The regional plant protection service treats terraces, wet fields and small plots that tractors cannot reach.
It wants a battery-powered crop spraying quadcopter, bought by open tender, 200 a year for its field stations.

1. Carry 16 litres (16 kg) of spray, with a peak lift of at least 1.6 times the loaded weight.
2. Weigh 21.5 kg with battery and empty tank, for lifting by two people.
3. Run at 44.4 V, to suit our chargers. Use about 5.5 kW in loaded hover, and hover loaded for 7.5 minutes with 20% charge left.
4. Spray at least 3.8 L/min at 2.5 bar through our stock of quarter-turn caps and 110-015 fan tips. Fill from our 45 mm spout.
5. Stand no higher than 600 mm. One person folds it without tools, on level ground, to pass an 800 mm door.
6. Change batteries without tools. A 200 N tug must not free a locked battery, and no finger may reach a live contact.
7. Land loaded at 0.8 m/s with no lasting bend. Keep 80 mm clear under the belly, over stubble.
8. Stand in the sun and be hosed down daily; electrical equipment to IP56.
9. Follow fields by satellite position and heading, sense terrain and obstacles, and give the pilot a lit forward view.
10. Let us tender spares separately: standard screws and connectors, and hand tools for whatever breaks in a tip-over.
11. Sell for no more than €12,000 without charger.
12. The maker is a small machining and sheet-metal shop. It does not laminate fibre, and can pay for at most five pressure moulds.

**Design reasoning**

**What the brief loads**

I budget 41.7 kg at take-off. Each rotor then lifts 41.7 × 9.81 / 4 = 102 N in hover, and I ask 180 N at peak. Landing is taken as 6 g. An empty aircraft gets 41.7 − 16 = 25.7 kg, which is already over the brief; I return to that in the check.

**Folding 1.1 m of arms through a door**

The rotors stand at x and y = ±505 mm, which leaves 195 mm between discs. Open, the aircraft is about 1,130 mm wide even without its blades, so the arms must fold.

| Choice | Option | Result |
|---|---|---|
| Arms | Rigid | 1,130 mm does not pass 800 |
| | Four straight arms, each hinged | Two more hinge and latch sets, 14 more milled or turned pieces |
| | **Two C-shaped arms, two rotors each** | Two hinges, about 700 mm folded |
| Propeller | 28 inch | 125 A × 32/28 = 143 A; 7.4 min, too short |
| | **32 inch** | 125 A; 8.4 min |
| Arm tube | Carbon | Saves about 0.45 kg on both arms; the shop cannot make it |
| | **Aluminium, 35 × 1.5** | Roll-bent in the shop |
| Battery | Upright on the frame floor | 395 + 232 + 13 = 640 mm, over 600 |
| | **Upright in a well sunk into the tank** | Handle top at 532 mm |

Both arm assemblies are the same parts, turned by 180°. One spare therefore serves either side. The two satellite antennas land on a diagonal, 526 mm apart, which gives heading.

**The hinge carries lift on a face, not on its latch**

At peak, two rotors lift 2 × 180 N at 0.315 m from the pin: 114 N m. This presses the knuckle's upper back against the base, about 33 mm above the pin, with 3.4 kN. The latch sees only the arm's weight, and six times that in a hard landing.

- **Pin, 10 mm stainless.** Shared evenly, each side takes 1.7 kN. With 12 mm between the middle of the bush and the lug's reaction, bending is 1,700 × 12 / 98 = 208 MPa. The latch's ramp cuts into one side of the contact face, so the pin's other end gets more. This is the hinge's tightest stress, and is to be tested. 303 steel yields at about 240 MPa, so the pin is of 17-4 PH, aged to about 1,000.
- **Base screws, six M5.** Tipping about the base's top edge puts about 810 N in each of the lowest two.
- **Tube at the clamp's edge.** Bending is 180 N × 446 mm / 1,268 mm³ = 63 MPa; with twist, 72 MPa equivalent. At the antenna lead's 7 mm hole, 59 MPa of bending and 16 MPa of shear make about 190 MPa at the hole's edge. 6061-T6 yields at about 275, but fatigue at that edge has still to be worked out.
- **Twist in the clamp.** It is 99 N m. If clamp friction gave nothing, four dowels would take 99 / (4 × 0.0175) = 1.4 kN each.

The arm weighs about 11 N m on the hinge, so one hand raises it. A ramp on the knuckle draws the latch pin back, and the pin snaps in by itself. Folding stops at 86°, on a flat of the base. The blades must first be turned lengthwise.

**Rotors: need against supply**

| | Need | Supply |
|---|---|---|
| Hover, 2,900 rpm | 3.95 N m | 4.2 N m rated |
| Peak, 4,000 rpm | 6.8 N m (estimate) | 6.9 N m peak |
| Controller current at peak | about 75 A | 80 A |

Drive is direct, on two sealed 6901 bearings. At 100 rpm/V, 4,000 rpm uses 40 V of the 44.4, so peak lift fades as the pack drains. All three margins are under a tenth, so the thrust stand must also show the motor's heat in hover and the peak lift at 20% charge. If it runs too hot, the motor must grow; if the lift falls short, it needs a winding with more rpm per volt, and a stronger controller for the higher current.

A blade pulls about 3 kN at 4,000 rpm. A solid band round its metal eye has 2 × 5.5 × 13 = 143 mm², or 21 MPa on average. Lift's bending and fatigue come on top, and are to be calculated before release. The pull goes into a steel bush sunk in hub and hub plate, so the M5 screw only clamps.

**Tank, spray and a dry frame**

Two stainless bands hang the tank from the cross members. If one band held 20 kg at 6 g, each leg would have 590 N / (19 × 0.5) = 62 MPa. The tank's roof needs no inserts.

Eight 110-015 tips pass 8 × 0.54 = 4.3 L/min at 2.5 bar. One pump feeds the front nozzles, the other the rear. The nozzles reach about 215 mm below the arm's axis. With 20 mm more, left and right would meet when folded, because they end only 36 mm apart.

**Pieces and processes at 200 a year**

Cost decides here: a mould is paid for only where shape or strength needs it.

| Pieces | Material | Process and what it asks |
|---|---|---|
| Hood, top cover | ASA | Vacuum formed; sloped sides, routed openings |
| Tank | HDPE | Rotomoulded, 3 mm wall, large radii |
| Frame tray, avionics deck, camera bracket | 5052 sheet, 2 mm | Laser; folded where needed |
| Cross members, leg sockets, hinge parts, motor mounts, hubs | 6061 | Milled; corner radii for the cutter |
| Arms, skids | 6061 tube | Rolled or bent |
| Blades | PA6-GF30 | Injection moulded, left and right; cored neck |
| Battery well | ABS V0 | Injection moulded; 0.5° draft |
| Skid cushions | EPDM | Rubber moulded |
| Power case, bolt housing, battery handle, radar bracket, camera housing | PA12 | Sintered, no tooling |
| Hinge and latch pins, blade bushes | Stainless | Turned; hinge pins then aged |
| Seals, pads | EPDM, foam | Laser cut |

That makes four pressure moulds.

Bought parts are motors, controllers, pack, pumps, radars, camera, flight electronics, nozzles, bands, fittings, labels and standard screws.

**Leads and hoses through a moving joint**

The speed controllers sit at the arm tips, so two supply leads per motor cross the hinge instead of three phase leads. With them go a signal lead and an 8 mm hose, and on each arm one antenna lead. All pass windows in base and knuckle, with slack in the body.

The power board lies in a gasketed case between tray and deck, and every plug or lead enters it through a grommet. The shells only shed water, and drain.

The pack drops onto a floating socket. Its live contacts are sunk 5 mm deep in an insulating plug, so that a round 12 mm finger stops about 3 mm short of them; at 3 mm deep it would stop only about 1 mm short. The standard jointed test finger has a slimmer tip and is still to be tried; if it touches, the sleeves must sit deeper. The aircraft's exposed pins have no supply without the pack.

**Order of assembly and service**

1. Join hinge bases and cross members, and screw them to the tray. Add leg sockets and band hangers.
2. Dress the tank with pumps, filter, camera and radars. Lift it under the tray and tighten the bands.
3. Fit skids, power board and case, battery well, electronics and battery latch.
4. Build each arm on the bench, pin it to its base and plug it in.
5. Close hood and cover; fit strainer, cap, propellers and battery.

Motor, plate and controller come off an arm as one unit. Skids pull out of their sockets after one screw per leg. The hinge bases' screws are reached through plugged holes in the flanks.

**Check against the brief**

| Need | Verdict |
|---|---|
| 16 L | Met by estimate, about 16.6 L; to be measured |
| Lift 1.6 × | 720 / 409 = 1.76; to be tested on a thrust stand |
| 21.5 kg | **Missed**: 25.7 kg budgeted. Carbon arms would return only 0.45 kg. I ask the service whether it accepts this weight |
| 44.4 V | Met |
| 5.5 kW | 44.4 × 125 = 5.55 kW, on the limit; to be tested |
| 7.5 min | 17.6 Ah / 125 A = 8.4 min; to be tested |
| 3.8 L/min | 4.3 by the tips; pump flow at pressure to be tested |
| Caps, tips, 45 mm spout | Met; the strainer's mouth is 53 mm |
| 600 mm high | Met, 560 mm |
| 800 mm door, no tools | Width met, about 700 mm; the nozzles' ground clearance while folding is to be tested |
| Battery without tools, finger-safe | No tools: met. Finger-safe: **missed**. The pack's sleeves are out of a round finger's reach, but the controllers' capacitors can keep the aircraft's pins live for a moment. A discharge circuit must empty the capacitors as the pack leaves |
| 200 N tug | Bolt nose 200 / (16 × 3) = 4 MPa, handle 200 × 108 / 4 / 403 mm³ = 13 MPa; sintered PA12 bears about 45, so both hold. The housing is to be tested |
| Landing at 0.8 m/s | To be tested; I expect skids to bend above about 1 m/s |
| 80 mm belly | Met by sums: 115 mm under the terrain radar before the skids give. They may give some 22 mm in a 0.8 m/s landing, which leaves 115 − 22 = 93; this is to be tested. Legs 25 mm shorter would leave only about 70 |
| Sun | ASA shells; to be tested |
| IP56 | To be tested; the parts list must first ask it of motors, speed controllers, battery pack, radars, antennas, flow meter and level switch |
| Navigation, sensing, lit view | Fitted; to be tested in flight |
| Spares, hand tools | Met, except that motor mounts are bonded to the arm and are changed with it |
| Five moulds, no laminating | Met, four |
| €12,000 | Not costed, which must be done before the bid; aluminium arms, sintered housings and common arm parts serve it |

These weak spots stay open, the first two until the service answers, the last two until they are mended as said and their tests are passed:

- The nozzles swing only 33 mm above the ground, less what the skids give under load, so folding needs level ground and is best done with an empty tank.
- Arms are lowered by hand, with no brake. Near a motor, an arm weighs 11 / 0.315 = 35 N in the hand, so a label on each knuckle, beside the latch, says to hold it there first.
- Motor branches have no fuses of their own, only the pack's. A fuse that blew in flight would drop the aircraft, so the pack's protection is instead set to cut off after 0.02 s over 350 A. Four controllers at their full 80 A draw 320 A and don't trip it, and even a short of 2,500 A warms a 10 AWG lead by only about 30 °C in that time. A bench test must show it, with weak shorts too. In hover, one of up to 350 − 125 = 225 A doesn't trip it, and warms the lead by about 9 °C a second. Each branch therefore needs a current sensor that makes the aircraft land at once, and a switch that then cuts the branch off, because the short would go on heating the lead on the ground; the model has neither yet.
- There is no stop button. The radio disarms, and pulling the pack isolates everything. With the radio dead, that means reaching between rotors, so the flight controller is set to stop them by itself when the link is lost on the ground, which is to be tried with the propellers off.

Next:

1. Work out the discharge circuit: how it senses that the pack leaves, and what empties the capacitors before a finger gets to the pins. The model that follows doesn't have it yet.
2. Release it only once that circuit and the branch sensors and switches are in, the fatigue sums named above are done, and the tests named above are passed.
3. Get the service's answer on weight, on the 33 mm, and on whether the label will do or the arms need a brake, before ordering moulds.

design.py (build123d, millimetres) builds the pieces and their assembly, and ends with product, the parts list, where each made piece names the folder of its shop programs. Its other words: bodies: what moves as one, the first standing still; joins: how the copies of a body hold; joints: a tree, each at 0 in the pose drawn; stops: copies that meet at the end of a range; followers: pushed along until they touch; springs: their two ends; cables: drawn only; order: each copy with the way it comes from, and how far; show: about six seconds of the product at work; carries: the load of its use; yearly: how many are made in a year; spec: the ratings, loads, sizes and flows of such a product; drives: what moves each axis; tools: tool points with their payload; balances: it walks, flies, swims or balances. Part 1 of 4:

FILE: design.py
"""Crop spraying quadcopter, 16 litres, with two C-shaped folding arms. The nose points to -y, the aircraft's left is +x."""

import math
from functools import cache

from build123d import *


# ---------------------------------------------------------------- standard holes and threads
PITCH = {3: 0.5, 4: 0.7, 5: 0.8, 6: 1.0}
CLEAR = {3: 3.4, 4: 4.5, 5: 5.5, 6: 6.6}
SPARE = 3  # pitches of drilled hole under a blind thread
LEAD_IN = 0.5
EDGE_REACH = 0.48  # the share of a side that a rounded corner may take

# ---------------------------------------------------------------- arm
ARM_D, ARM_WALL = 35, 1.5
ARM_X, ARM_Z = 230, 445
ARM_MIDDLE, ARM_R, ARM_BEND = 60, 460, 50  # half the straight middle, then each bend
ARM_TIP, ARM_PAST = 145, 36  # from the bend to the rotor axis, and on to the tube's end
ROTOR_S = ARM_MIDDLE + ARM_R * math.radians(ARM_BEND) + ARM_TIP  # along the tube from its middle
ROOT_HOLE, ROOT_HOLE_Y = 22, 13.5  # ways for leads and hoses
LEAD_HOLE, LEAD_HOLE_X, HOSE_HOLE, COAX_HOLE = 24, -18, 12, 7
CROSS_BOLTS, CROSS_HOLE = (-32, 22), 4.2
DOWEL, DOWEL_Y, DOWEL_IN, DOWEL_PLAY = (6, 8), 48, 14, 0.1  # four pins clock the tube in its clamp and bear the rotors' twist
ARM_DRAIN, ARM_DRAIN_X, ARM_CHAMFER = 4, -56, 0.7
SEAT_D, MOUNT_BORE = ARM_D + 0.1, ARM_D + 0.4  # clamped; bonded, with a bond line of 0.1 to 0.3 on tube of +-0.15

# ---------------------------------------------------------------- hinge; sizes from the pin's axis
PIN_X, PIN_Z, FOLD = 190, 424, 86  # the nozzles swing 33 clear of the ground, and end 36 apart
TUBE_X, TUBE_Z = ARM_X - PIN_X, ARM_Z - PIN_Z
PIN_D, PIN_PLAY, PIN_HEAD, PIN_GROOVE = 10, 0.04, (14, 2.5), (8, 1.05)  # groove for DIN 6799 8
BUSH_D, BUSH_L, BUSH_FLANGE = 12, 12, (18, 0.9)  # flanged polymer bush 10 x 12 x 12
BASE_BACK, BASE_FACE, BASE_LOW, BASE_TOP = -32, -22, -27, 39
WING_BACK, WING_IN, WING_OUT, WING_CSK = -40, 45, 91, 11.2  # behind the flank, for ISO 10642 M5
LUG_IN, LUG_OUT, LUG_X, LUG_LOW, LUG_TOP, LUG_R = 37, 59, 12, -12, 47, 10
BASE_WINDOW, BASE_WINDOW_Z, WINDOW_R = (54, 24), 21.5, 6.5
KNUCKLE_HALF, KNUCKLE_NOSE, KNUCKLE_HEEL, KNUCKLE_PAD = 36, 11, 32, 18
KNUCKLE_WINDOW, KNUCKLE_WINDOW_Z, KNUCKLE_WINDOW_R = (56, 26), 22, 8.5
KNUCKLE_FORK, FORK_TOP = 46, 14  # the nose is open between the bushes, where the leads bend
STOP_X, STOP_Z, STOP_HALF = -KNUCKLE_NOSE, -14, 20  # the flat on which the folded arm rests
CLAMP_HALF, CLAMP_H, CLAMP_GAP, CLAMP_BACK, CLAMP_BEVEL = 60, 26, 0.5, 25, 8
CAP_X, CAP_R, CAP_SEAT, CAP_POCKET, CLAMP_THREAD = 22, 8, 6.5, 9, 11
CLAMP_SCREWS = [(24 * k, z) for k in range(-2, 3) for z in (22, -22)]  # y, z from the tube's axis
LATCH_X, LATCH_Z, LATCH_D, LATCH_TRAVEL = 0, 36, 8, 9
LATCH_RAMP = 15  # the length over which the rising knuckle lifts the latch pin
LATCH_TIP, LATCH_HEAD, LATCH_STEM, LATCH_SHOULDER, LATCH_LENGTH, LATCH_HOLE = -28, 23, 4, (5.4, 32), 52, 9
GLAND_THREAD, GLAND_IN, GLAND_OUT, GLAND_AF, GLAND_BORE, GLAND_DEPTH = 12, 6, 13, 14, 8.2, 16  # M12 x 1
KNOB_D, KNOB_L, KNOB_THREAD = 16, 12, 8
LATCH_SPRING = dict(wire=0.7, outer=7.2, active_coils=7, free_length=23, fitted_length=18)
GROMMET, GROMMET_HOLE = (64, 32, 2), 23
LATCH_LABEL, LATCH_LABEL_X = (30, 50, 0.5), 17  # on the knuckle's flat top

# ---------------------------------------------------------------- motor mount; sizes from where the rotor axis meets the tube's
BOX_BACK, BOX_HALF, BOX_LOW, BOX_FLOOR, BOX_TOP, BOX_R = -86, 30, 18, 21, 36, 4
BOX_ROOMS = [(-83, 33, 22), (-73, -12, 27.5), (0, 23, 27.5)]  # from, to, half width
SLEEVE_BACK, SLEEVE_HALF, SLEEVE_BEVEL, WAIST_HALF, LEDGE_Z = -48, 22, 9, 20, -7
BOX_DRAIN, BOX_DRAIN_X, SINK_SEAL = 3, -77, (3, 1.5)
LEAD_BUSH, BOLT_SLEEVE = (21, 27, 6), (7, 12, 1.5)  # they keep leads and hose off the hole's edge and off the cross bolt
BOSS, BOSS_LOW, DROP_THREAD = (36, 24), -33, 14  # M14 x 1
BOSS_STEP, BOSS_HOLE, BOSS_HOLES, BOSS_HOLE_Z = (52, 3), 5, (11.5, -11.5), -28.5  # the boss stands on a step, and is lightened on both sides of its thread
PLATE_T = 5
PLATE_SCREWS = [(x, y) for x in (-79, -6, 29) for y in (26, -26)]
MOTOR_SCREWS = [(20 * math.cos(a), 20 * math.sin(a)) for a in map(math.radians, range(45, 360, 90))]  # M4 on a 40 circle
ESC_FROM, ESC_TO, ESC_HALF, ESC_LOW, SINK_TO, SINK_TOP = -80, -8, 20, 24, -60, 55
ESC_SCREWS = [(-53.5, 14), (-53.5, -14)]
PHASE_X, PHASE_Y, PHASE_Z = -44, (-5.5, 0, 5.5), 4.5  # where the leads enter the motor
SINK_CSK = 9  # ISO 10642 M4
DROP_D, DROP_WALL, DROP_TOP, DROP_LOW = 14, 2, -47, -127
SOCKET_D, SOCKET_LOW, SOCKET_STUD, SOCKET_BORE, SOCKET_FLATS = 18, -72, 15, 9, (15, 9)
NOZZLE_COLLAR, NOZZLE_FORK, NOZZLE_SPLAY, NOZZLE_CAP_AT, VALVE_Z, VALVE_TURN = 12, -50, 42, 20, -7, 35
NOZZLE_EARS, NOZZLE_SCREW, BARB = 5, (-12.5, 7), (6, 14)
LAMP_D, LAMP_L, LAMP_SPIGOT, LAMP_BORE, LAMP_ROOM, LAMP_LEDGE = 39, 28, 22, 26, 31, 18
LENS_D, LENS_T, LAMP_BOARD_D, LAMP_VENT_AT, REFLECTOR = 34, 3, 30.4, 12, (17, 3.6)
LAMP_LEAD, LAMP_WEB, LAMP_HOLE = 8, 2, 6  # the lead runs above the centre, through a wall that shuts the lamp off from the arm

# ---------------------------------------------------------------- motor and propeller; heights from the motor's foot
MOTOR_Z = BOX_TOP + PLATE_T
MOTOR_D, MOTOR_H, RING_Z, STACK_Z, SLOTS, POLES = 96, 43, (9, 34), (12, 30), 36, 42
SHAFT_D, BEARING, BEARING_Z = 12, (24, 6), (2, 26)  # two 6901 bearings
BELL_RIBS = 6
HUB_T, HUB_D, HUB_LOBE, HUB_PILOT, HUB_POST, HUB_PLATE_T, HUB_SINK = 9, 36, 24, 10, 8, 4, (8, 2)
HUB_CIRCLE, PIVOT_R = 23, 35
HUB_SCREWS = [(HUB_CIRCLE / 2 * x, HUB_CIRCLE / 2 * y) for x, y in ((1, 0), (0, 1), (-1, 0), (0, -1))]
PIVOTS = [(PIVOT_R, 0), (-PIVOT_R, 0)]
SLEEVE_D, SLEEVE_PLAY, SLEEVE_BORE, WASHER, WASHER_BORE = 10, 0.03, 5.2, (24, 1), 10.2  # the bush on which a blade turns, and its friction washers
SLEEVE_SEATS = (2, 1.5)  # the bush is sunk into hub and plate, which take the blade's pull off the screw
WAVE_WASHER, WAVE_GAP = (10.5, 21, 0.5), 0.7  # DIN 137 M10 under the blade, which presses in 0.5 to 0.9
ROOT_R, ROOT_T = 16, 13  # a solid band round a metal eye, for twice the blade's pull of 3 kN at 4000 rpm
ROOT_EYE, ROOT_GROOVE, ROOT_WEB = 21, (20.4, 1.5), 2  # the eye is moulded in and keyed by its groove; a web parts it from the neck's pockets
ROOT_END, ROOT_NECK = 32, (24, 5)  # the root tapers to this width and thickness, inside the wing's neck, so that no step is left
ROOT_FLANK = math.degrees(math.atan2(ROOT_NECK[0] / 2, ROOT_END) + math.acos(ROOT_R / math.hypot(ROOT_END, ROOT_NECK[0] / 2)))  # the way that a flank faces
HUB_GAP = WAVE_GAP + 2 * WASHER[1] + ROOT_T
ROOT_Z = HUB_GAP - WASHER[1] - ROOT_T / 2
BLADE_FOLD = (126, 128)  # until its trailing or its leading side meets a post of the hub
BLADE_SKIN, BLADE_RIB, BLADE_RIBS = 5, 3, (4.5, -4.5)  # the neck is cored out from below
BLADE_CORE = [(0, 11.5, 11.5), (21, 10, 10), (36, 12, 13), (49, 15, 13), (70, 13, 9)]  # from the pivot, toward the leading and the trailing edge
BLADE_LAND = 1.0  # a blunt trailing edge
# The wing is thick at its nose and thin at its tail, against flutter, and moulded 3 degrees coarser than its pitch, because it untwists in flight
BLADE = [  # radius, leading edge, trailing edge, pitch angle, thickness, rise, fullness (0 an aerofoil, 1 the root's oblong): 32 x 11 inch
    (51, 13.5, 13.5, 0, 11.2, 0, 1), (60, 14.5, 15, 0.5, 10.6, 0, 0.9), (71, 16, 20, 3, 9.6, 0.2, 0.6), (84, 20, 30, 8, 8, 0.1, 0.25), (100, 24, 43, 15.5, 6.6, -0.8, 0), (122, 27, 50, 20, 6.2, -2, 0),
    (140, 28, 50, 19.7, 6.1, -1.7, 0), (160, 29, 49, 18.4, 6, -1.2, 0), (185, 29.5, 46, 16.7, 5.7, -0.6, 0), (210, 30, 42, 15.2, 5.3, 0, 0), (235, 30, 38, 13.9, 4.8, 0.8, 0), (260, 30, 34, 12.8, 4.3, 1.5, 0),
    (290, 29, 29, 11.8, 3.8, 2.1, 0), (320, 27, 24, 11, 3.3, 2.5, 0), (345, 25, 19.5, 10.4, 2.9, 2.8, 0), (370, 22, 15, 9.9, 2.5, 3, 0), (390, 18.5, 11.5, 9.5, 2.2, 3, 0), (408, 15, 8, 9.2, 2, 3, 0)]

# ---------------------------------------------------------------- antenna clamp; sizes from the tube's axis
ANTENNA_S, STRAP_W, STRAP_BORE, STRAP_D, EAR_HALF, EAR_T, EAR_SCREW, SADDLE_TOP, SADDLE_HALF = 120, 14, 35.1, 43, 30, 6, 25.5, 26, 9
ANTENNA_D, ANTENNA_TOP, ANTENNA_STUD, FOOT_D, FOOT_H, FOOT_FLOOR = 22, 73, 8, 25, 11, 6  # M8 x 1 stud

# ---------------------------------------------------------------- hood and top cover; corners are x, y and the length that is rounded
SHELL = 2
RIM_Z, FLANK_Z, SHOULDER_Z, DECK_Z, COVER_Z, HOOD_DRAFT = 393, 464, 471, 499, 517, 3
RIM = [(0, -384, 48), (92, -316, 54), (168, -222, 40), (168, 226, 32), (0, 254, 70)]
DECK = [(0, -284, 34), (68, -236, 38), (122, -168, 30), (122, 210, 28), (0, 234, 52)]
COVER_FOOT = [(0, -224, 28), (62, -190, 32), (110, -130, 30), (110, 176, 44), (0, 216, 48)]
COVER_SLOPE, COVER_GAP, DOME_Y, DOME_R, DOME_H = 13, 0.3, 124, 60, 25
FLANK_CUT, FLANK_R = (-182, -169, 190), 10  # the hood's side opening: front at the rim, front at the top, rear
FILLER_Y, COLLAR_R, COLLAR_TOP, COLLAR_HOLE = -272, (52, 49), 502, 76
POSTS = [(x, y) for x in (75, -75) for y in (83, -83)]
GUIDE_SLOT = 32  # under the top cover; over the electronics the hood is unbroken
COLLAR_SEAL = (84, 1.5)  # keeps spills out of the hood

# ---------------------------------------------------------------- tank
TANK_WALL, TANK_TOP, TANK_KNEE, TANK_CHINE, TANK_LOW, KEEL_LOW, CROWN_Z, POCKET_LOW, TANK_EDGE = 3, 389, 363, 275, 239, 206, 461, 275, 8
WAIST, TAIL, KEEL_X, KNEE_IN, KEEL_IN = (113, 89, 79), (114, 109, 102), 54, 1, 3  # half widths at top, chine and floor; the sides are parallel where the bands lie
TANK_PLAN = [(0, -376, 44), (88, -311, 50), (159, -222, 26), (159, -175, 23), (WAIST[0], -172, 23), (WAIST[0], -90, 12), (156, -87, 24), (156, 87, 24), (TAIL[0], 90, 12), (TAIL[0], 211, 30)]
CHINE_PLAN = [(0, -225, 16), (38, -223, 16), (74, -217, 14), (92, -194, 13), (WAIST[1], -172, 13), (WAIST[1], -86, 12), (137, -84, 22), (137, 84, 22), (TAIL[1], 87, 12), (TAIL[1], 207, 28)]
FLOOR_PLAN = [(0, -219, 16), (36, -218, 16), (70, -215, 14), (80, -194, 12), (WAIST[2], -173, 11), (WAIST[2], -85, 12), (128, -83, 22), (128, 83, 22), (TAIL[2], 86, 12), (TAIL[2], 205, 28)]
KEEL_PLAN = [(KEEL_X, -200, 18), (KEEL_X, -35, 18)]
CROWN_PLAN = [(0, -355, 38), (77, -298, 44), (142, -216, 14), (142, -192, 11), (96, -189, 12), (94, -132, 16)]  # under the hood
POCKET_PLAN = [(87, -64, 12), (87, 48, 12)]  # round the battery well
DISH_PLAN, DISH_LOW = [(88, 82, 24), (88, 186, 24)], 382  # stiffens the top
INSERT_H, INSERT_D, INSERT_HOLE, PORT_HOLE, PORT_THREAD = 4, 22, 12, 25, 20
BAND, BAND_R, BAND_NUT, BAND_DROP = (19, 0.5), 7, 8, 10  # two bands hang the tank from the cross members: 140 N on the front one, 820 N at 6 g
HANGER, HANGER_W, HANGER_REACH = (25, 5), 14, 13  # angle 25 x 25 x 5, on the inner screw of each leg socket
TANK_PAD, TANK_PAD_Y = (28, 14, 6), 70  # the bands draw the tank's corners up against four pads, which give 2
STUD, STUD_X, STUD_R, STUD_TOP, STUD_PLAY = (32, 60), 122, 10, 405, 1  # two moulded studs place the tank in windows of the tray
KEEL_BOLTS, LEVEL_Y, LEVEL_HOLE, SUMP_Y = [(x, y) for y in (-174, -146) for x in (31, -31)], -160, 33, -66
DRAIN_X, DRAIN_D = 70, (12, 14)  # two moulded sleeves drain the pocket through the hull
NECK_HOLE, NECK_FLANGE, NECK_D, NECK_BORE, NECK_TOP, NECK_THREAD, NECK_PITCH, NECK_THREAD_L = 64, (84, 4), 67, 58, 523, 72, 3, 14
STRAINER_RIM = (62, 2)
LID_D, LID_SKIRT, LID_LOW, LID_TOP, LID_RELIEF, SEAL_T, FLUTES, FLUTE = 86, (90, 4), 504, 531, (73, 6), 2, 12, (17, 1.5)
VENT_D, VENT_THREAD, VENT_STUD, SEAL_SQUEEZE = 26, 12, 14, 0.4
SEAL_Z = NECK_TOP - SEAL_SQUEEZE
PUMP_X, PUMP_Y, PUMP_AXIS, PUMP_PORT_Y, PUMP_PORT = 56, 15, -24, 105, 38  # 123 x 76 x 52
PUMP_INLET, PUMP_OUTLET = 10, 8
PUMP_FEET = [(x, y) for x in (30, -30) for y in (8, 56)]
PUMP_BOLTS = [(side * PUMP_X + x, PUMP_Y + y) for side in (1, -1) for x, y in PUMP_FEET]
PUMP_Z = TANK_LOW - INSERT_H
TEE_X = 122
HOSE, SUCTION, PUSH_IN, PORT_PLAY = 8, 12, 14, 0.1  # hoses, and their depth in a push-in port

SHEET, BEND_R = 2, 2
TRAY_Z = TANK_TOP + 4
FLOOR_Z = TRAY_Z + SHEET
TRAY_X, TRAY_GAP, TRAY_FRONT, TRAY_WING, TRAY_NOSE, TRAY_REAR = 161, LUG_OUT + 1, -181, 140, -89, (214, 140, 240)
MEMBER_IN, MEMBER_T = 78, 10
MEMBER_Y, MEMBER_HALF, MEMBER_TOP = MEMBER_IN + MEMBER_T / 2, PIN_X + WING_BACK, PIN_Z + BASE_TOP
MEMBER_WINDOW, MEMBER_WINDOW_X, MEMBER_WINDOW_R = (76, 50), 46, 8
MEMBER_SLOTS, MEMBER_SLOT = [(111, 54), (113, 20)], (36, 11)
SERVICE_HOLE = 12  # plugged, in the flanks, over each screw of the hinge bases
END_SCREWS, END_THREAD, FLOOR_SCREWS, FLOOR_THREAD, WELL_SCREWS = (406, 429, 454), 14, (-100, 0, 100), 10, (50, -50, 18, -18)
LEG_SLOT, LEG_SLOT_AT, BAND_SLOT, BAND_SLOT_X = (26, 38), (127, 108), (24, 25), 112  # for the rear legs and the rear band
HOSE_HOLES, LOOM_HOLES, LOOM_Y, EYELET_HOLE = [(121, 183), (130, 204)], (-24, 0, 24), 224, 16
ROD_Y, ROD_Z, ROD_OUT, ROD_HOLE, ROD_L, ROD_STUD = 116, 407, 7, 6.5, 136, 9  # each antenna hangs from an elbow on the flank, 20 clear of the leg

# ---------------------------------------------------------------- landing gear; s runs up the leaning plane of a skid
SKID_D, SKID_WALL, SKID_X, SKID_LEAN = 18, 2, 233, 16.7  # they spring back from a loaded touchdown at 1 m/s
SKID_FOOT, SKID_CORNER, SKID_KNEE, SKID_END, SKID_R = -26.1, 461.6, 375, 428, (80, 40)  # the foot lies 25 under the plane's origin
CUSHION_D, CUSHION_END, CUSHION_L, CUSHION_TAPER, CUSHION_Y = 28, 22, 72, 14, 204
SOCKET, SOCKET_S, SOCKET_DEPTH, SOCKET_SCREWS, SOCKET_SCREW_S = (44, 23, 40), 393, 35, (-15, 0, 15), 17
SOCKET_NECK = (26, 24)  # its width over the ears, and their height
SKID_Y = MEMBER_IN + MEMBER_T + SOCKET[1] / 2
BAND_Y = SKID_Y + SOCKET[1] / 2 + HANGER_REACH

# ---------------------------------------------------------------- battery
BATTERY, BATTERY_Y, BATTERY_Z, BATTERY_R = (160, 98, 232), -8, 287, 6
BATTERY_TOP = BATTERY_Z + BATTERY[2]
WELL_PLAY, WELL_WALL, WELL_DRAFT, WELL_TOP, WELL_FLANGE, PAD_T = 0.8, 2.7, 0.5, 514, (122, 4), 5
WELL = (BATTERY[0] + 10, BATTERY[1] + 10)
GUIDE_PAD, GUIDE_PLAY, GUIDE_X, GUIDE_Y, GUIDE_LEAD, GUIDE_LIP = (12, 24), 0.3, 56, 28, 8, (1.5, 0.8)  # eight pads guide the pack at the well's mouth
WELL_DRAIN = 10
PLUG_Y, SHELF_Z, PLUG_Z, PLUG_PINS, PLUG_SCREW, NICHE, SHELF_WINDOW = 31, 453, 468, 11, 27, (68, 25), (44, 14)
CONTACT_D, CONTACT_IN, PLUG_FLOAT, PLUG_SPARE, PLUG_FRAME = 8, 11, 0.8, 4, 3  # the socket floats, and the pack can sink by more than its pad gives
SHROUD, SHROUD_SKIRT, SHROUD_TOP, CONTACT_SUNK = (42, 20), 12, 22, 5  # the live contacts are sleeves, sunk in the pack's insulating plug; the pins are on the aircraft
TOWER, TOWER_PLAY, TOWER_SEAL, TOWER_GROOVE = 15, 0.3, 2, (1.3, 2.7)  # the plug's skirt goes 8 over the socket's tower, and squeezes its O-ring by 20%
BOLT_W, BOLT_Z, BOLT_BACK, BOLT_BITE, BOLT_TRAVEL, BOLT_PLAY, BOLT_STOP_Y, TUNNEL_HALF = 16, (470, 482), -128, 3, 5, 0.3, -120, 11.5
BOLT_SPRING = dict(wire=0.7, outer=8, active_coils=7, free_length=26, fitted_length=20)
BUTTON_Y, BUTTON_D, BUTTON_STEM, BUTTON_TIP, BUTTON_TOP, BUTTON_TRAVEL, GUIDE_Z, GUIDE_L = -104, 18, 8, 476, 527, 9, (496, 508), 22
STEM_PLAY = 0.2
BUTTON_SPRING = dict(wire=0.6, outer=10.2, active_coils=3, free_length=17, fitted_length=14)
RAMP = BOLT_TRAVEL / BUTTON_TRAVEL  # 29 degrees
TOP_PLATE, TOP_FLANGE, TOP_BLOCK, TOP_T, TOP_TONGUE = (176, 110), 3, (150, 94), 7, (84, 12)
TOP_NOTCH, TOP_NOTCHES = (8, 4.5), ((-64, 64), (-24, 24), (-20, 20))  # radius and depth; along the front, the rear and each side
GRIP_WINDOW, GRIP_Y, GAUGE_WINDOW, GAUGE_Y = (92, 52), 14, (84, 18), -30
TOP_POCKET, TOP_POCKET_AT, TOP_POCKET_R, TOP_RIB, TOP_RIB_Y = (21, 38, 5), (61, -12), 6, (74, 4), -62  # a pocket on each side of the grip, and a rib along the tongue
TOP_SCREWS = [(x, y) for x in (66, -66) for y in (38, -38)]
HANDLE, HANDLE_Y, HANDLE_SCREW = (122, 26, 6), 24, 54

# ---------------------------------------------------------------- electronics
BOARD, BOARD_Y, BOARD_Z, BOARD_T = (104, 96), 160, 399, 3
BOARD_HOLES = [(x, y) for x in (46, -46) for y in (42, -42)]
MOTOR_CONTACT = dict(d=6, depth=11, body=10, side=12, pins=3, pitch=4.435, hole=1.85)  # single-pole; plus and minus are of opposite gender
MAIN_CONTACT = dict(d=8, depth=11, body=13, side=15, pins=5, pitch=2.54, hole=1.6)
CONTACT_Z, CONTACT_BACK, PLUG_L, PLUG_GRIP = 11, 2, 20, 0.05
MOTOR_OUTLETS, MAIN_X = {"plus": 27, "minus": 9}, 22  # from the board's middle
SMALL_OUTLETS, SMALL_PINS, SMALL_PLUG_H, SMALL_EXIT, SMALL_HOLE = [(27.5, 32), (-27.5, 32), (11, 32)], 5, 16, 11, 12  # left pump, right pump, power module
CASE_PLAY, CASE_WALL, CASE_RIM, CASE_SEAL, CASE_SQUEEZE, GROMMET_LIP = 0.5, 2.5, (4, 2), 2, 0.6, 1.5  # the sealed case round the power board
AVIONICS, AVIONICS_Y, AVIONICS_Z = (164, 108), BOARD_Y, 440
COMPASS, COMPASS_Y, COMPASS_SHELF = (30, 26, 10), -184, 4  # in the nose, away from the power leads
MODULES = {  # size, place on the deck, sockets on top
    "Flight controller": ((46, 73, 18), (0, 174), [*[(x, y) for x in (16, -16) for y in (-30, -22, -10, 6)], (0, -28), *[(x, 30) for x in (-15, -5, 5, 15)]]),
    "Power module": ((44, 30, 14), (55, 180), [(-12, 0), (-2, 8), (12, 8), (12, -6)]),
    "Bus hub": ((44, 30, 14), (-55, 180), [(12, 0), (2, -6), (-6, 8), (-14, 8), (-12, -6)]),
    "Radio": ((52, 36, 18), (54, 142), [(-12, 13), (20, -12), (20, -4), (20, 12), (12, 6)]),
    "RTK receiver": ((52, 36, 14), (-54, 142), [(12, 13), (-20, -12), (-20, -1), (-12, 6)])}
PLUG_H = 4

# ---------------------------------------------------------------- nose sensors
BRACKET_Z, BRACKET_Y, BRACKET_BACK, BRACKET_W = KEEL_LOW - INSERT_H, -226, -137, 80
BRACKET_T, BRACKET_CHEEK, BRACKET_FOOT = 4, 2.5, (72, 3)
CAMERA, CAMERA_Z, CAMERA_EYES, EYE_D, EYE_DEPTH, EYE_TAIL, CAMERA_SCREW = (84, 26, 24), 246, (-29, 0, 29), 17, 12, 9, 14.5
CAMERA_WALL, CAMERA_BOSS, CAMERA_PIP, CAMERA_HOLE, CAMERA_HOLE_Z = 2.5, 10, 6, 6, 5  # the lead enters through a grommet
CAMERA_GAP = CASE_SEAL - CASE_SQUEEZE  # two pips stand the housing off its bracket, and leave this much of its foam gasket
RADAR, RADAR_Z, RADAR_SCREWS = (92, 76, 18), 175, [(x, z) for x in (24, -24) for z in (8, -26)]
RADAR_FOOT_Z, GROUND_RADAR, GROUND_RADAR_Y, GROUND_SCREWS, ACCESS_HOLE = 129, (50, 64, 14), -188, [(16, -24), (-16, -24), (0, 24)], 11

ON_FLOOR = (Align.CENTER, Align.CENTER, Align.MIN)
HANGING = (Align.CENTER, Align.CENTER, Align.MAX)
UP, DOWN, LEFT, RIGHT, AFT, AHEAD = (0, 0, 1), (0, 0, -1), (1, 0, 0), (-1, 0, 0), (0, 1, 0), (0, -1, 0)


# ================================================================ features that many pieces share
def facing(at, way):
    """The place whose z axis points along way."""
    return Plane(at, x_dir=(0, 1, 0) if abs(Vector(way).X) > 0.99 else None if Vector(way).X else (1, 0, 0), z_dir=way).location


def boss(at, way, d, length, mode=Mode.ADD):
    with Locations(facing(at, way)):
        Cylinder(d / 2, length, align=ON_FLOOR, mode=mode)


def bore(at, way, d, depth, lead_in=0):
    boss(at, way, d, depth, Mode.SUBTRACT)
    if lead_in:
        with Locations(facing(at, way)):
            Cone(d / 2 + lead_in, d / 2, lead_in, align=ON_FLOOR, mode=Mode.SUBTRACT)


def tapped(at, way, d, depth, pitch=None):
    """A blind thread, and the drilled hole under it."""
    pitch = pitch or PITCH[d]
    bore(at, way, d, depth)
    bore(at, way, d - pitch, depth + SPARE * pitch)


def block(x, y, z, r=0, mode=Mode.ADD, along="Z"):
    """A block between the given bounds, with the four edges along one axis rounded."""
    spans = [sorted(span) for span in (x, y, z)]
    box = Solid.make_box(*(b - a for a, b in spans), Plane(Vector(*(a for a, b in spans))))
    add(box.fillet(r, box.edges().filter_by(getattr(Axis, along))) if r else box, mode=mode)


def about(size, middle=0):
    return middle - size / 2, middle + size / 2


def turned(profile):
    """The half section through (diameter, z), ready to revolve about z."""
    with BuildSketch(Plane.XZ) as section:
        Polygon(*[(d / 2, z) for d, z in profile], align=None)
    return section.sketch


def hexagon(af, z0, z1, mode=Mode.ADD):
    with BuildSketch(Plane.XY.offset(z0)) as section:
        RegularPolygon(af / 2, 6, major_radius=False)
    extrude(section.sketch, z1 - z0, mode=mode)


def edges_at(part, z):
    return [edge for edge in part.edges() if all(abs((edge @ t).Z - z) < 0.01 for t in (0, 0.5, 1))]


def on_arm(s, out=0, up=0):
    """The place s along the left arm from its middle (aft positive), its x axis toward the tip; out is toward the inside of the C."""
    side, s = math.copysign(1, s), abs(s)
    turn = min(max(s - ARM_MIDDLE, 0) / ARM_R, math.radians(ARM_BEND))
    straight = max(s - ARM_MIDDLE - ARM_R * turn, 0)
    x = ARM_X + ARM_R - (ARM_R - out) * math.cos(turn) + straight * math.sin(turn)
    y = min(s, ARM_MIDDLE) + (ARM_R - out) * math.sin(turn) + straight * math.cos(turn)
    return Plane((x, side * y, ARM_Z + up), x_dir=(math.sin(turn), side * math.cos(turn), 0), z_dir=UP)


SKID_PLANE = Plane((SKID_X, 0, CUSHION_D / 2 - SKID_FOOT * math.cos(math.radians(SKID_LEAN))), x_dir=AFT, z_dir=(math.cos(math.radians(SKID_LEAN)), 0, math.sin(math.radians(SKID_LEAN))))


def on_skid(across, y, s):
    """A point beside the plane of the left skid."""
    return SKID_PLANE.from_local_coords((y, s, across))


# ================================================================ sculpted skins
def ring(half, z, inset=0):
    """A closed line of corners at height z, from its half on +x, drawn in by inset."""
    corners = [*half, *[(-x, y, reach) for x, y, reach in half[::-1] if x]]
    points, out = [Vector(x, y, z) for x, y, _ in corners], []
    for k, point in enumerate(points):
        a, b = (Vector(UP).cross(side).normalized() for side in (point - points[k - 1], points[(k + 1) % len(points)] - point))
        out.append((point + (a + b) * (inset / (1 + a.dot(b))), corners[k][2]))
    return out


def skin(rings, blends, wall=0):
    """A skin through rings of corners, rounded along each ring and, over the lengths in blends, from one ring to the next.
    The first and last ring only lead it off. Gives its first edge, its faces and its last edge; with wall, those of the inside."""

    def corner(before, point, after, reach):
        a, b = (point + (other - point) * min(EDGE_REACH, reach / (other - point).length) for other in (before, after))
        return [a, point, b]

    def through(a, middle, b):
        return [a, middle * 2 - (a + b) / 2, b]

    count, net = len(rings[0]), []
    for below, here, above, blend in zip(rings, rings[1:], rings[2:], blends):
        lines = list(zip(*[corner(a[0], b[0], c[0], blend) for a, b, c in zip(below, here, above)]))
        patches = [[corner(line[k - 1], line[k], line[(k + 1) % count], here[k][1]) for line in lines] for k in range(count)]
        for k, patch in enumerate(patches if wall else []):
            face = Face.make_bezier_surface(patch)
            inside = [through(*[face.position_at(u, v) + face.normal_at(u, v) * wall for v in (0, 0.5, 1)]) for u in (0, 0.5, 1)]
            patches[k] = list(zip(*[through(*column) for column in zip(*inside)]))
        net += [[point for patch in patches for point in patch[row]] + [patches[0][row][0]] for row in range(3)]
    net[0] = [Vector(point.X, point.Y, net[0][0].Z) for point in net[0]]
    spans = lambda n: [(k, k + 3 - k % 3 // 2) for k in range(n - 1) if k % 3 != 1]
    faces = [Face.make_bezier_surface([row[c:d] for row in net[a:b]]) for a, b in spans(len(net)) for c, d in spans(len(net[0]))]
    first, last = (Wire([Edge.make_bezier(*row[c:d]) for c, d in spans(len(row))]) for row in (net[0], net[-1]))
    return first, faces, last


def closed(first, faces, last):
    return Solid(Shell([Face(first), *faces, Face(last)])).fix()


# ================================================================ hood, cover and tank
@cache
def hood_body(wall=0):
    """The hood as a solid that runs on below its rim; with wall, its inside."""
    lean = lambda z: (z - RIM_Z) * math.tan(math.radians(HOOD_DRAFT))
    skirt = [ring(RIM, z, lean(z)) for z in (RIM_Z - 40, RIM_Z - 30, SHOULDER_Z)]
    with BuildPart() as body:
        add(closed(*skin([*skirt, ring(DECK, DECK_Z), ring(DECK, DECK_Z, 16)], (20, 7, 7), wall)))
        with Locations((0, FILLER_Y, FLANK_Z)):
            Cone(COLLAR_R[0] - wall, COLLAR_R[1] - wall, COLLAR_TOP - FLANK_Z - wall, align=ON_FLOOR)
        fillet(edges_at(body.part, COLLAR_TOP - wall), 4 - wall)
    return body.part


def flank_opening():
    """The hood's side opening in y and z."""
    low, top, rear = FLANK_CUT
    with BuildSketch() as opening:
        Polygon((low - (top - low), 2 * RIM_Z - FLANK_Z), (rear, 2 * RIM_Z - FLANK_Z), (rear, FLANK_Z), (top, FLANK_Z), align=None)
        fillet(opening.vertices().group_by(Axis.Y)[-1], FLANK_R)
    return opening.sketch


def hood_openings():
    with BuildSketch() as openings:
        with Locations((0, BATTERY_Y)):
            RectangleRounded(WELL[0] + 4, WELL[1] + 4, 10)
        with Locations((0, BUTTON_Y)):
            RectangleRounded(GUIDE_SLOT, GUIDE_SLOT, 9)
        with Locations((0, FILLER_Y)):
            Circle(COLLAR_HOLE / 2)
    return openings.sketch


@cache
def make_hood():
    with BuildPart() as hood:
        add(hood_body())
        add(hood_body(SHELL), mode=Mode.SUBTRACT)
        split(bisect_by=Plane.XY.offset(RIM_Z))
        extrude(Plane.YZ * flank_opening(), 2 * TRAY_X, both=True, mode=Mode.SUBTRACT)
        extrude(Plane.XY.offset(SHOULDER_Z) * hood_openings(), COVER_Z - SHOULDER_Z, dir=UP, mode=Mode.SUBTRACT)
        for x, y in POSTS:
            bore((x, y, DECK_Z), DOWN, CLEAR[4], SHELL)
    return hood.part


@cache
def cover_body(wall=0):
    lean = lambda z: (z - DECK_Z) * COVER_SLOPE / (COVER_Z - DECK_Z)
    sides = [ring(COVER_FOOT, z, lean(z)) for z in (DECK_Z - 8, DECK_Z - 4, COVER_Z)]
    sphere = (DOME_R**2 + DOME_H**2) / (2 * DOME_H)
    with BuildPart() as body:
        add(closed(*skin([*sides, ring(COVER_FOOT, COVER_Z, COVER_SLOPE + 12)], (20, 5), wall)))
        with Locations((0, DOME_Y, COVER_Z + DOME_H - sphere)):
            Sphere(sphere - wall, arc_size1=40, align=None)
        fillet([edge for edge in edges_at(body.part, COVER_Z - wall) if edge.geom_type == GeomType.CIRCLE], 15 + wall)
    return body.part


def cover_openings():
    with BuildSketch() as openings:
        with Locations((0, BATTERY_Y)):
            RectangleRounded(BATTERY[0] + 2 * WELL_PLAY, BATTERY[1] + 2 * WELL_PLAY, BATTERY_R + WELL_PLAY)
        with Locations((0, BUTTON_Y)):
            Circle(BUTTON_D / 2 + 1)
    return openings.sketch


@cache
def make_top_cover():
    with BuildPart() as cover:
        add(cover_body())
        add(cover_body(SHELL), mode=Mode.SUBTRACT)
        split(bisect_by=Plane.XY.offset(DECK_Z + COVER_GAP))
        extrude(Plane.XY.offset(COVER_Z) * cover_openings(), 2 * SHELL, both=True, mode=Mode.SUBTRACT)
        for x, y in POSTS:
            bore((x, y, COVER_Z), DOWN, CLEAR[4], SHELL)
    return cover.part


@cache
def tank_body(wall=0):
    """Hull, keel, studs, the crown under the filler and the pocket for the battery well, as one solid; with wall, the room for the liquid."""
    flat, edge, flare = 20, TANK_EDGE, 5
    low, hull, high = skin([ring(FLOOR_PLAN, TANK_LOW, flat), ring(FLOOR_PLAN, TANK_LOW), ring(CHINE_PLAN, TANK_CHINE), ring(TANK_PLAN, TANK_KNEE, KNEE_IN),
                            ring(TANK_PLAN, TANK_TOP), ring(TANK_PLAN, TANK_TOP, flat)], (edge, 14, 12, edge), wall)
    sole, keel, keel_root = skin([ring(KEEL_PLAN, KEEL_LOW, flat + KEEL_IN), ring(KEEL_PLAN, KEEL_LOW, KEEL_IN), ring(KEEL_PLAN, TANK_LOW), ring(KEEL_PLAN, TANK_LOW, -flat)], (edge, flare), wall)
    crown_root, crown, top = skin([ring(CROWN_PLAN, TANK_TOP, -flat), ring(CROWN_PLAN, TANK_TOP), ring(CROWN_PLAN, CROWN_Z, 2), ring(CROWN_PLAN, CROWN_Z, flat)], (flare, edge), wall)
    mouth, pocket, bottom = skin([ring(POCKET_PLAN, TANK_TOP, -flat), ring(POCKET_PLAN, TANK_TOP, -2), ring(POCKET_PLAN, POCKET_LOW), ring(POCKET_PLAN, POCKET_LOW, flat)], (edge, flare), wall)
    brim, dish, pan = skin([ring(DISH_PLAN, TANK_TOP, -flat), ring(DISH_PLAN, TANK_TOP), ring(DISH_PLAN, DISH_LOW, 10), ring(DISH_PLAN, DISH_LOW, flat + 10)], (flare, flare), wall)
    plan = [(STUD[0] / 2, y, STUD_R) for y in about(STUD[1])]
    foot, stud, head = skin([ring(plan, TANK_TOP, -flat), ring(plan, TANK_TOP), ring(plan, STUD_TOP, 1), ring(plan, STUD_TOP, 15)], (4, edge - 1), wall)
    sides = [Pos(side * STUD_X, 0) for side in (1, -1)]
    flats = [Face(sole), Face(low, [keel_root]), Face(high, [crown_root, mouth, brim, *(side * foot for side in sides)]), Face(top), Face(bottom), Face(pan)]
    return Solid(Shell([*flats, *hull, *keel, *crown, *pocket, *dish, *(side * face for side in sides for face in (*stud, Face(head)))])).fix().cut(*drain_sleeves(wall))


def drain_sleeves(wall=0):
    top, foot = (d / 2 + wall for d in DRAIN_D)
    return [Pos(side * DRAIN_X, BATTERY_Y, TANK_LOW) * Solid.make_cone(foot, top, POCKET_LOW - TANK_LOW) for side in (1, -1)]


TANK_INSERTS = [*[((x, y, TANK_LOW), UP) for x, y in PUMP_BOLTS], *[((x, y, KEEL_LOW), UP) for x, y in KEEL_BOLTS]]
TANK_PORTS = [(0, LEVEL_Y, KEEL_LOW), (0, SUMP_Y, KEEL_LOW)]


@cache
def make_tank():
    holes = [*[(at, way, INSERT_HOLE) for at, way in TANK_INSERTS], *[(at, UP, PORT_HOLE) for at in TANK_PORTS], ((0, FILLER_Y, CROWN_Z), DOWN, NECK_HOLE)]
    cutters = [facing(at, way) * Solid.make_cylinder(d / 2, 2 * TANK_WALL) for at, way, d in holes]
    with BuildPart() as tank:
        add(tank_body())
        add(cutters, mode=Mode.SUBTRACT, clean=False)
        add(tank_body(TANK_WALL), mode=Mode.SUBTRACT, clean=False)
    return tank.part


def tank_pad_outline():
    with BuildSketch() as pad:
        RectangleRounded(*TANK_PAD[:2], 3)
    return pad.sketch


def make_tank_pad():
    with BuildPart() as pad:
        extrude(tank_pad_outline(), TANK_PAD[2], dir=UP)
    return pad.part


def make_band_hanger():
    """Its upright lies on the leg socket; the band's screw hangs from its foot."""
    leg, wall = HANGER
    with BuildPart() as hanger:
        block(about(HANGER_W), (0, wall), (0, leg))
        block(about(HANGER_W), (0, leg), (0, wall))
        bore((0, 0, SOCKET_SCREW_S), AFT, CLEAR[5], wall)
        bore((0, HANGER_REACH, 0), UP, CLEAR[4], wall)
    return hanger.part


NECK_L = NECK_TOP - CROWN_Z
NECK_OUTSIDE = [(NECK_THREAD - 4, NECK_L), (NECK_THREAD, NECK_L - 2), (NECK_THREAD, NECK_L - NECK_THREAD_L), (NECK_D, NECK_L - NECK_THREAD_L), (NECK_D, NECK_FLANGE[1]),
                NECK_FLANGE, (NECK_FLANGE[0], 0), (NECK_HOLE - 0.4, 0), (NECK_HOLE - 0.4, -TANK_WALL)]
NECK_INSIDE = [(STRAINER_RIM[0], NECK_L), (STRAINER_RIM[0], NECK_L - STRAINER_RIM[1]), (NECK_BORE, NECK_L - STRAINER_RIM[1]), (NECK_BORE, -TANK_WALL)]


def make_filler_neck():
    with BuildPart() as neck:
        revolve(turned(NECK_OUTSIDE + NECK_INSIDE[::-1]), Axis.Z)
    return neck.part


LID_H, LID_ROOF = LID_TOP - LID_LOW, SEAL_Z + SEAL_T - LID_LOW
LID_OUTSIDE = [(LID_D - 4, LID_H), (LID_D, LID_H - 2), (LID_D, LID_SKIRT[1]), LID_SKIRT, (LID_SKIRT[0], 0)]
FLUTE_R = LID_D / 2 - FLUTE[1] + FLUTE[0] / 2


def make_filler_cap():
    relief = LID_ROOF - LID_RELIEF[1]
    with BuildPart() as cap:
        revolve(turned([*LID_OUTSIDE, (NECK_THREAD + 1, 0), (NECK_THREAD, 0.5), (NECK_THREAD, relief), (LID_RELIEF[0], relief), (LID_RELIEF[0], LID_ROOF),
                        (VENT_THREAD, LID_ROOF), (VENT_THREAD, LID_H)]), Axis.Z)
        with Locations((0, 0, LID_SKIRT[1])), PolarLocations(FLUTE_R, FLUTES):
            Cylinder(FLUTE[0] / 2, LID_H, align=ON_FLOOR, mode=Mode.SUBTRACT)
    return cap.part


def make_cap_seal():
    with BuildPart() as seal:
        boss((0, 0, 0), UP, LID_RELIEF[0], SEAL_T)
        bore((0, 0, 0), UP, NECK_BORE, SEAL_T)
    return seal.part


COLLAR_SEAL_BORE = NECK_D - 0.5


def make_collar_seal():
    with BuildPart() as seal:
        boss((0, 0, 0), UP, *COLLAR_SEAL)
        bore((0, 0, 0), UP, COLLAR_SEAL_BORE, COLLAR_SEAL[1])
    return seal.part


# ================================================================ frame
TRAY_FLAT = TRAY_X - SHEET - BEND_R
TRAY_FLANKS = [(TRAY_FRONT, -TRAY_GAP), (TRAY_GAP, FLANK_CUT[2])]
BOARD_POSTS = [(x, BOARD_Y + y) for x, y in BOARD_HOLES]
EYELETS = [*[(side * x, y) for side in (1, -1) for x, y in HOSE_HOLES], *[(x, LOOM_Y) for x in LOOM_HOLES]]
SERVICE_HOLES = [((side * TRAY_X, end * MEMBER_Y, z - TRAY_Z), (-side, 0, 0)) for side in (1, -1) for end in (1, -1) for z in END_SCREWS]
FLOOR_HOLES = [(x, side * MEMBER_Y) for side in (1, -1) for x in FLOOR_SCREWS]


def tray_floor():
    side_y, rear_x, rear_y = TRAY_REAR
    inner = TRAY_FLAT - SHEET
    half = [(TRAY_WING, TRAY_NOSE), (TRAY_WING, TRAY_FRONT), (TRAY_FLAT, TRAY_FRONT), (TRAY_FLAT, -TRAY_GAP), (inner, -TRAY_GAP), (inner, TRAY_GAP),
            (TRAY_FLAT, TRAY_GAP), (TRAY_FLAT, FLANK_CUT[2]), (inner, FLANK_CUT[2]), (inner, side_y), (rear_x, side_y + 10), (LOOM_HOLES[-1] * 2, rear_y)]
    with BuildSketch() as floor:
        Polygon(*half, *[(-x, y) for x, y in half[::-1]], align=None)
        fillet([v for v in floor.vertices() if abs(v.X) < inner - 1 or v.Y > FLANK_CUT[2] + 1], 6)
        with Locations((0, BATTERY_Y)):
            RectangleRounded(WELL[0] + 4, WELL[1] + 4, 10, mode=Mode.SUBTRACT)
        for (x, y), size, r in ((LEG_SLOT_AT, LEG_SLOT, 10), ((BAND_SLOT_X, BAND_Y), BAND_SLOT, 4), ((STUD_X, 0), [side + 2 * STUD_PLAY for side in STUD], STUD_R)):
            with Locations((x, y), (-x, y)):
                RectangleRounded(*size, r, mode=Mode.SUBTRACT)
        for spots, d in ((FLOOR_HOLES, CLEAR[4]), (BOARD_POSTS, 4.2), (EYELETS, EYELET_HOLE)):  # 4.2 for M3 clinch standoffs
            with Locations(*spots):
                Circle(d / 2, mode=Mode.SUBTRACT)
    return floor.sketch


def flange(corner, along, up, length):
    """The section of a bend and its flange: corner is the outer corner, along and up are the signs of its two legs."""
    x, y = corner
    with BuildSketch() as section:
        with Locations((x + along * (SHEET + BEND_R), y + up * (SHEET + BEND_R))):
            Circle(SHEET + BEND_R)
            Circle(BEND_R, mode=Mode.SUBTRACT)
        with Locations((x, y)):
            Rectangle(2 * (SHEET + BEND_R), 2 * (SHEET + BEND_R), mode=Mode.INTERSECT)
        with Locations((x + along * SHEET / 2, y + up * (length + SHEET + BEND_R) / 2)):
            Rectangle(SHEET, length - SHEET - BEND_R)
    return section.sketch


@cache
def make_frame_tray():
    with BuildPart() as tray:
        extrude(tray_floor(), SHEET, dir=UP)
        for side in (1, -1):
            for front, rear in TRAY_FLANKS:
                extrude(Plane.XZ.offset(-front) * flange((side * TRAY_X, 0), -side, 1, FLANK_Z - TRAY_Z), rear - front, dir=AFT)
            bore((side * TRAY_X, ROD_Y, ROD_Z - TRAY_Z), (-side, 0, 0), ROD_HOLE, SHEET)
        for at, way in SERVICE_HOLES:
            bore(at, way, SERVICE_HOLE, SHEET)
    return tray.part


MEMBER_H = MEMBER_TOP - FLOOR_Z
SOCKET_HOLES = [(side * p.X, p.Z - FLOOR_Z) for side in (1, -1) for p in (on_skid(a, 0, SOCKET_S + SOCKET_SCREW_S) for a in SOCKET_SCREWS)]
TOP_HOLES = [*WELL_SCREWS, POSTS[0][0], -POSTS[0][0]]
CHORD = (MEMBER_H - MEMBER_WINDOW[1]) / 2


def make_cross_member():
    with BuildPart() as member:
        Box(2 * MEMBER_HALF, MEMBER_T, MEMBER_H, align=ON_FLOOR)
        for side in (1, -1):
            block(about(MEMBER_WINDOW[0], side * MEMBER_WINDOW_X), about(MEMBER_T), about(MEMBER_WINDOW[1], MEMBER_H / 2), MEMBER_WINDOW_R, Mode.SUBTRACT, "Y")
            for x, z in MEMBER_SLOTS:
                block(about(MEMBER_SLOT[0], side * x), about(MEMBER_T), about(MEMBER_SLOT[1], z), 4.5, Mode.SUBTRACT, "Y")
            for z in END_SCREWS:
                tapped((side * MEMBER_HALF, 0, z - FLOOR_Z), (-side, 0, 0), 5, END_THREAD)
        for x, z in SOCKET_HOLES:
            bore((x, -MEMBER_T / 2, z), AFT, 5, MEMBER_T)
        for x in FLOOR_SCREWS:
            tapped((x, 0, 0), UP, 4, FLOOR_THREAD)
        for x in TOP_HOLES:
            bore((x, 0, MEMBER_H), DOWN, 4, CHORD + 1)
    return member.part

def make_leg_socket():
    with BuildPart() as socket:
        with BuildSketch(Plane.XZ) as outline:
            Rectangle(SOCKET[0], SOCKET_NECK[1], align=ON_FLOOR[1:])
            Rectangle(SOCKET_NECK[0], SOCKET[2], align=ON_FLOOR[1:])
            fillet(outline.vertices(), 4.4)
        extrude(amount=SOCKET[1] / 2, both=True)
        bore((0, 0, 0), UP, SKID_D + 0.2, SOCKET_DEPTH, 1)
        for x in SOCKET_SCREWS:
            bore((x, -SOCKET[1] / 2, SOCKET_SCREW_S), AFT, CLEAR[5], SOCKET[1])
    return socket.part


def make_skid():
    """In its own plane: x along the aircraft, y up the legs."""
    with BuildPart() as skid:
        with BuildLine() as path:
            FilletPolyline((-SKID_Y, SKID_END), (-SKID_Y, SKID_KNEE), (-SKID_CORNER, SKID_FOOT), (SKID_CORNER, SKID_FOOT), (SKID_Y, SKID_KNEE), (SKID_Y, SKID_END),
                           radius=[SKID_R[1], SKID_R[0], SKID_R[0], SKID_R[1]])
        with BuildSketch(Plane(path.line @ 0, z_dir=path.line % 0)):
            Circle(SKID_D / 2)
            Circle(SKID_D / 2 - SKID_WALL, mode=Mode.SUBTRACT)
        sweep()
        bore((-SKID_Y - SKID_D, SOCKET_S + SOCKET_SCREW_S, 0), LEFT, CLEAR[5], 2 * (SKID_Y + SKID_D))
    return skid.part


def make_skid_cushion():
    end, taper, inside = CUSHION_L / 2, CUSHION_L / 2 - CUSHION_TAPER, SKID_D - 0.5
    with BuildPart() as cushion:
        revolve(turned([(inside, -end), (CUSHION_END, -end), (CUSHION_D, -taper), (CUSHION_D, taper), (CUSHION_END, end), (inside, end)]), Axis.Z)
    return cushion.part


def deck_outline():
    with BuildSketch() as deck:
        RectangleRounded(*AVIONICS, 8)
        with Locations(*[(x, y - AVIONICS_Y) for x, y in BOARD_POSTS]):
            Circle(CLEAR[3] / 2, mode=Mode.SUBTRACT)
    return deck.sketch


def make_avionics_deck():
    with BuildPart() as deck:
        extrude(deck_outline(), SHEET, dir=UP)
    return deck.part


MOUTH_X, MOUTH_Y = (size / 2 - CONTACT_BACK for size in BOARD)
MOTOR_MOUTHS = {pole: [Pos(side * MOUTH_X, end * y) * Rot(0, 0, 90 - 90 * side) for side in (1, -1) for end in (-1, 1)] for pole, y in MOTOR_OUTLETS.items()}
MAIN_MOUTHS = {pole: [Pos(side * MAIN_X, -MOUTH_Y) * Rot(0, 0, -90)] for pole, side in (("plus", 1), ("minus", -1))}
CONTACTS = [(contact, pole, place) for contact, mouths in ((MAIN_CONTACT, MAIN_MOUTHS), (MOTOR_CONTACT, MOTOR_MOUTHS)) for pole in mouths for place in mouths[pole]]


def socket_face(contact, pole):
    """Along x from the mouth: a minus socket stands back by the length of its pin."""
    return -contact["depth"] * (pole == "minus")


def pin_field(contact, pole):
    middle, offsets = socket_face(contact, pole) - contact["side"] / 2, [contact["pitch"] * (k - contact["pins"] // 2) for k in range(contact["pins"])]
    return [(middle + x, y) for x in offsets for y in offsets]


@cache
def make_power_board():
    with BuildPart() as board:
        with BuildSketch():
            RectangleRounded(*BOARD, 3)
            holes = [(BOARD_HOLES, 3.2), ([(pin, y) for x, y in SMALL_OUTLETS for pin in about(SMALL_PINS, x)], 1.8)]
            holes += [([(place * Pos(*pin)).position for pin in pin_field(contact, pole)], contact["hole"]) for contact, pole, place in CONTACTS]
            for spots, d in holes:
                with Locations(*spots):
                    Circle(d / 2, mode=Mode.SUBTRACT)
        extrude(amount=BOARD_T)
    return board.part


CASE_LOW, CASE_TOP = FLOOR_Z + CASE_SEAL - CASE_SQUEEZE, AVIONICS_Z - CASE_SEAL + CASE_SQUEEZE
CASE_X, CASE_Y = (size / 2 + CASE_PLAY for size in BOARD)
ON_BOARD = Pos(0, BOARD_Y, BOARD_Z + BOARD_T)
PLUG_PORTS = [(contact, ON_BOARD * place * facing((CONTACT_BACK + CASE_PLAY, 0, CONTACT_Z), LEFT)) for contact, _, place in CONTACTS]
LEAD_PORTS = [ON_BOARD * facing((x, CASE_Y, SMALL_PLUG_H + SMALL_EXIT), AFT) for x, _ in SMALL_OUTLETS]


def case_band(width):
    with BuildSketch() as band:
        RectangleRounded(2 * (CASE_X + width), 2 * (CASE_Y + width), 3.5 + width)
        RectangleRounded(2 * CASE_X, 2 * CASE_Y, 3.5, mode=Mode.SUBTRACT)
    return band.sketch


def make_power_case():
    """A wall round the power board, with the tray as its floor and the avionics deck as its lid. Each plug enters through a grommet."""
    with BuildPart() as case:
        extrude(Pos(0, BOARD_Y, CASE_LOW) * case_band(CASE_WALL), CASE_TOP - CASE_LOW, dir=UP)
        for z in (CASE_LOW, CASE_TOP - CASE_RIM[1]):
            extrude(Pos(0, BOARD_Y, z) * case_band(CASE_RIM[0]), CASE_RIM[1], dir=UP)
        for place, d in [*[(place, contact["body"] + 2 * GROMMET_LIP) for contact, place in PLUG_PORTS], *[(place, SMALL_HOLE) for place in LEAD_PORTS]]:
            with Locations(place * Pos(0, 0, -1)):
                Cylinder(d / 2, CASE_WALL + 2, align=ON_FLOOR, mode=Mode.SUBTRACT)
    return case.part


def make_case_seal():
    with BuildPart() as seal:
        extrude(case_band(CASE_RIM[0]), CASE_SEAL, dir=UP)
    return seal.part


# ================================================================ battery bay
WELL_LOW = BATTERY_Z - PAD_T
BATTERY_FRONT, BATTERY_REAR = about(BATTERY[1], BATTERY_Y)
BOLT_AXIS, SPRING_SEAT = sum(BOLT_Z) / 2, BOLT_BACK - BOLT_SPRING["fitted_length"]


def drafted(size, r, z0, z1, lean, grow=0, y=BATTERY_Y):
    """A rounded block from z0 to z1 that widens (lean 1) or narrows (lean -1) by the well's draft."""
    with BuildPart() as body:
        with BuildSketch(Plane.XY.offset(z0)), Locations((0, y)):
            RectangleRounded(size[0] + 2 * grow, size[1] + 2 * grow, r + grow)
        extrude(amount=z1 - z0, taper=-lean * WELL_DRAFT)
    return body.part


WELL_FOOT, FLANGE_Z = WELL_LOW - WELL_WALL, MEMBER_TOP + WELL_FLANGE[1]
WELL_HOLES = [(x, end * MEMBER_Y) for end in (1, -1) for x in WELL_SCREWS]


def niche(wall=0):
    return drafted((NICHE[0], 2 * NICHE[1]), 5, WELL_FOOT, SHELF_Z - wall, -1, -wall, BATTERY_REAR + 3)


@cache
def make_battery_well():
    """Parted under its flange. Its rear wall steps in as a niche, on which the socket stands and under which the leads leave. Its floor drains."""
    wall, widest = WELL_PLAY + WELL_WALL, (MEMBER_TOP - WELL_FOOT) * math.tan(math.radians(WELL_DRAFT))
    with BuildPart() as room:
        add(drafted(BATTERY, BATTERY_R, WELL_LOW, WELL_TOP, 1, WELL_PLAY))
        add(niche(), mode=Mode.SUBTRACT)
    with BuildPart() as well:
        add(drafted(BATTERY, BATTERY_R, WELL_FOOT, MEMBER_TOP, 1, wall))
        add(drafted(BATTERY, BATTERY_R, MEMBER_TOP, WELL_TOP, -1, wall + widest))
        add(drafted((WELL_FLANGE[0], 2 * (MEMBER_IN + MEMBER_T)), 5, MEMBER_TOP, FLANGE_Z, -1, y=0))
        add([room.part, niche(WELL_WALL)], mode=Mode.SUBTRACT)
        add(drafted((BOLT_W + 2, 10), 0.5, FLANGE_Z, WELL_TOP, 1, y=BATTERY_FRONT - 4), mode=Mode.SUBTRACT)  # slot for the bolt
        for side in (1, -1):
            boss((side * PLUG_SCREW, PLUG_Y, SHELF_Z - 1), DOWN, 6, 8)
            bore((side * PLUG_SCREW, PLUG_Y, SHELF_Z), DOWN, 2.4, 9)
            bore((side * DRAIN_X, BATTERY_Y, WELL_FOOT), UP, WELL_DRAIN, WELL_WALL)
        block(about(SHELF_WINDOW[0]), about(SHELF_WINDOW[1], PLUG_Y), (SHELF_Z - WELL_WALL, SHELF_Z), 3, Mode.SUBTRACT)  # the leads' plugs pass here
        for x, y in WELL_HOLES:
            bore((x, y, MEMBER_TOP), UP, CLEAR[4], WELL_FLANGE[1])
    return well.part


def make_guide_pad():
    """From the pack's side at the height of the well's rim, x outward. Its back has the well's draft, and its lip lies on the rim."""
    (width, height), (lip, lip_t) = GUIDE_PAD, GUIDE_LIP
    rim, foot = (WELL_PLAY + (WELL_TOP - down - WELL_LOW) * math.tan(math.radians(WELL_DRAFT)) for down in (0, height))
    with BuildPart() as pad:
        with BuildSketch(Plane.XZ):
            Polygon((GUIDE_PLAY, -height), (foot, -height), (rim, 0), (rim + lip, 0), (rim + lip, lip_t), (rim - lip_t, lip_t), (GUIDE_PLAY, -GUIDE_LEAD), align=None)
        extrude(amount=width / 2, both=True)
    return pad.part


GUIDE_PADS = [Pos(0, BATTERY_Y, WELL_TOP) * Rot(0, 0, 90 * k) * Pos(BATTERY[k % 2] / 2, side * (GUIDE_Y, GUIDE_X)[k % 2]) for k in range(4) for side in (1, -1)]
EAR_H, GUSSET, HOUSING_END = 8, (14, 28), BATTERY_FRONT - 6
BUTTON_SEAT = GUIDE_Z[1] + BUTTON_TRAVEL - BUTTON_SPRING["fitted_length"]
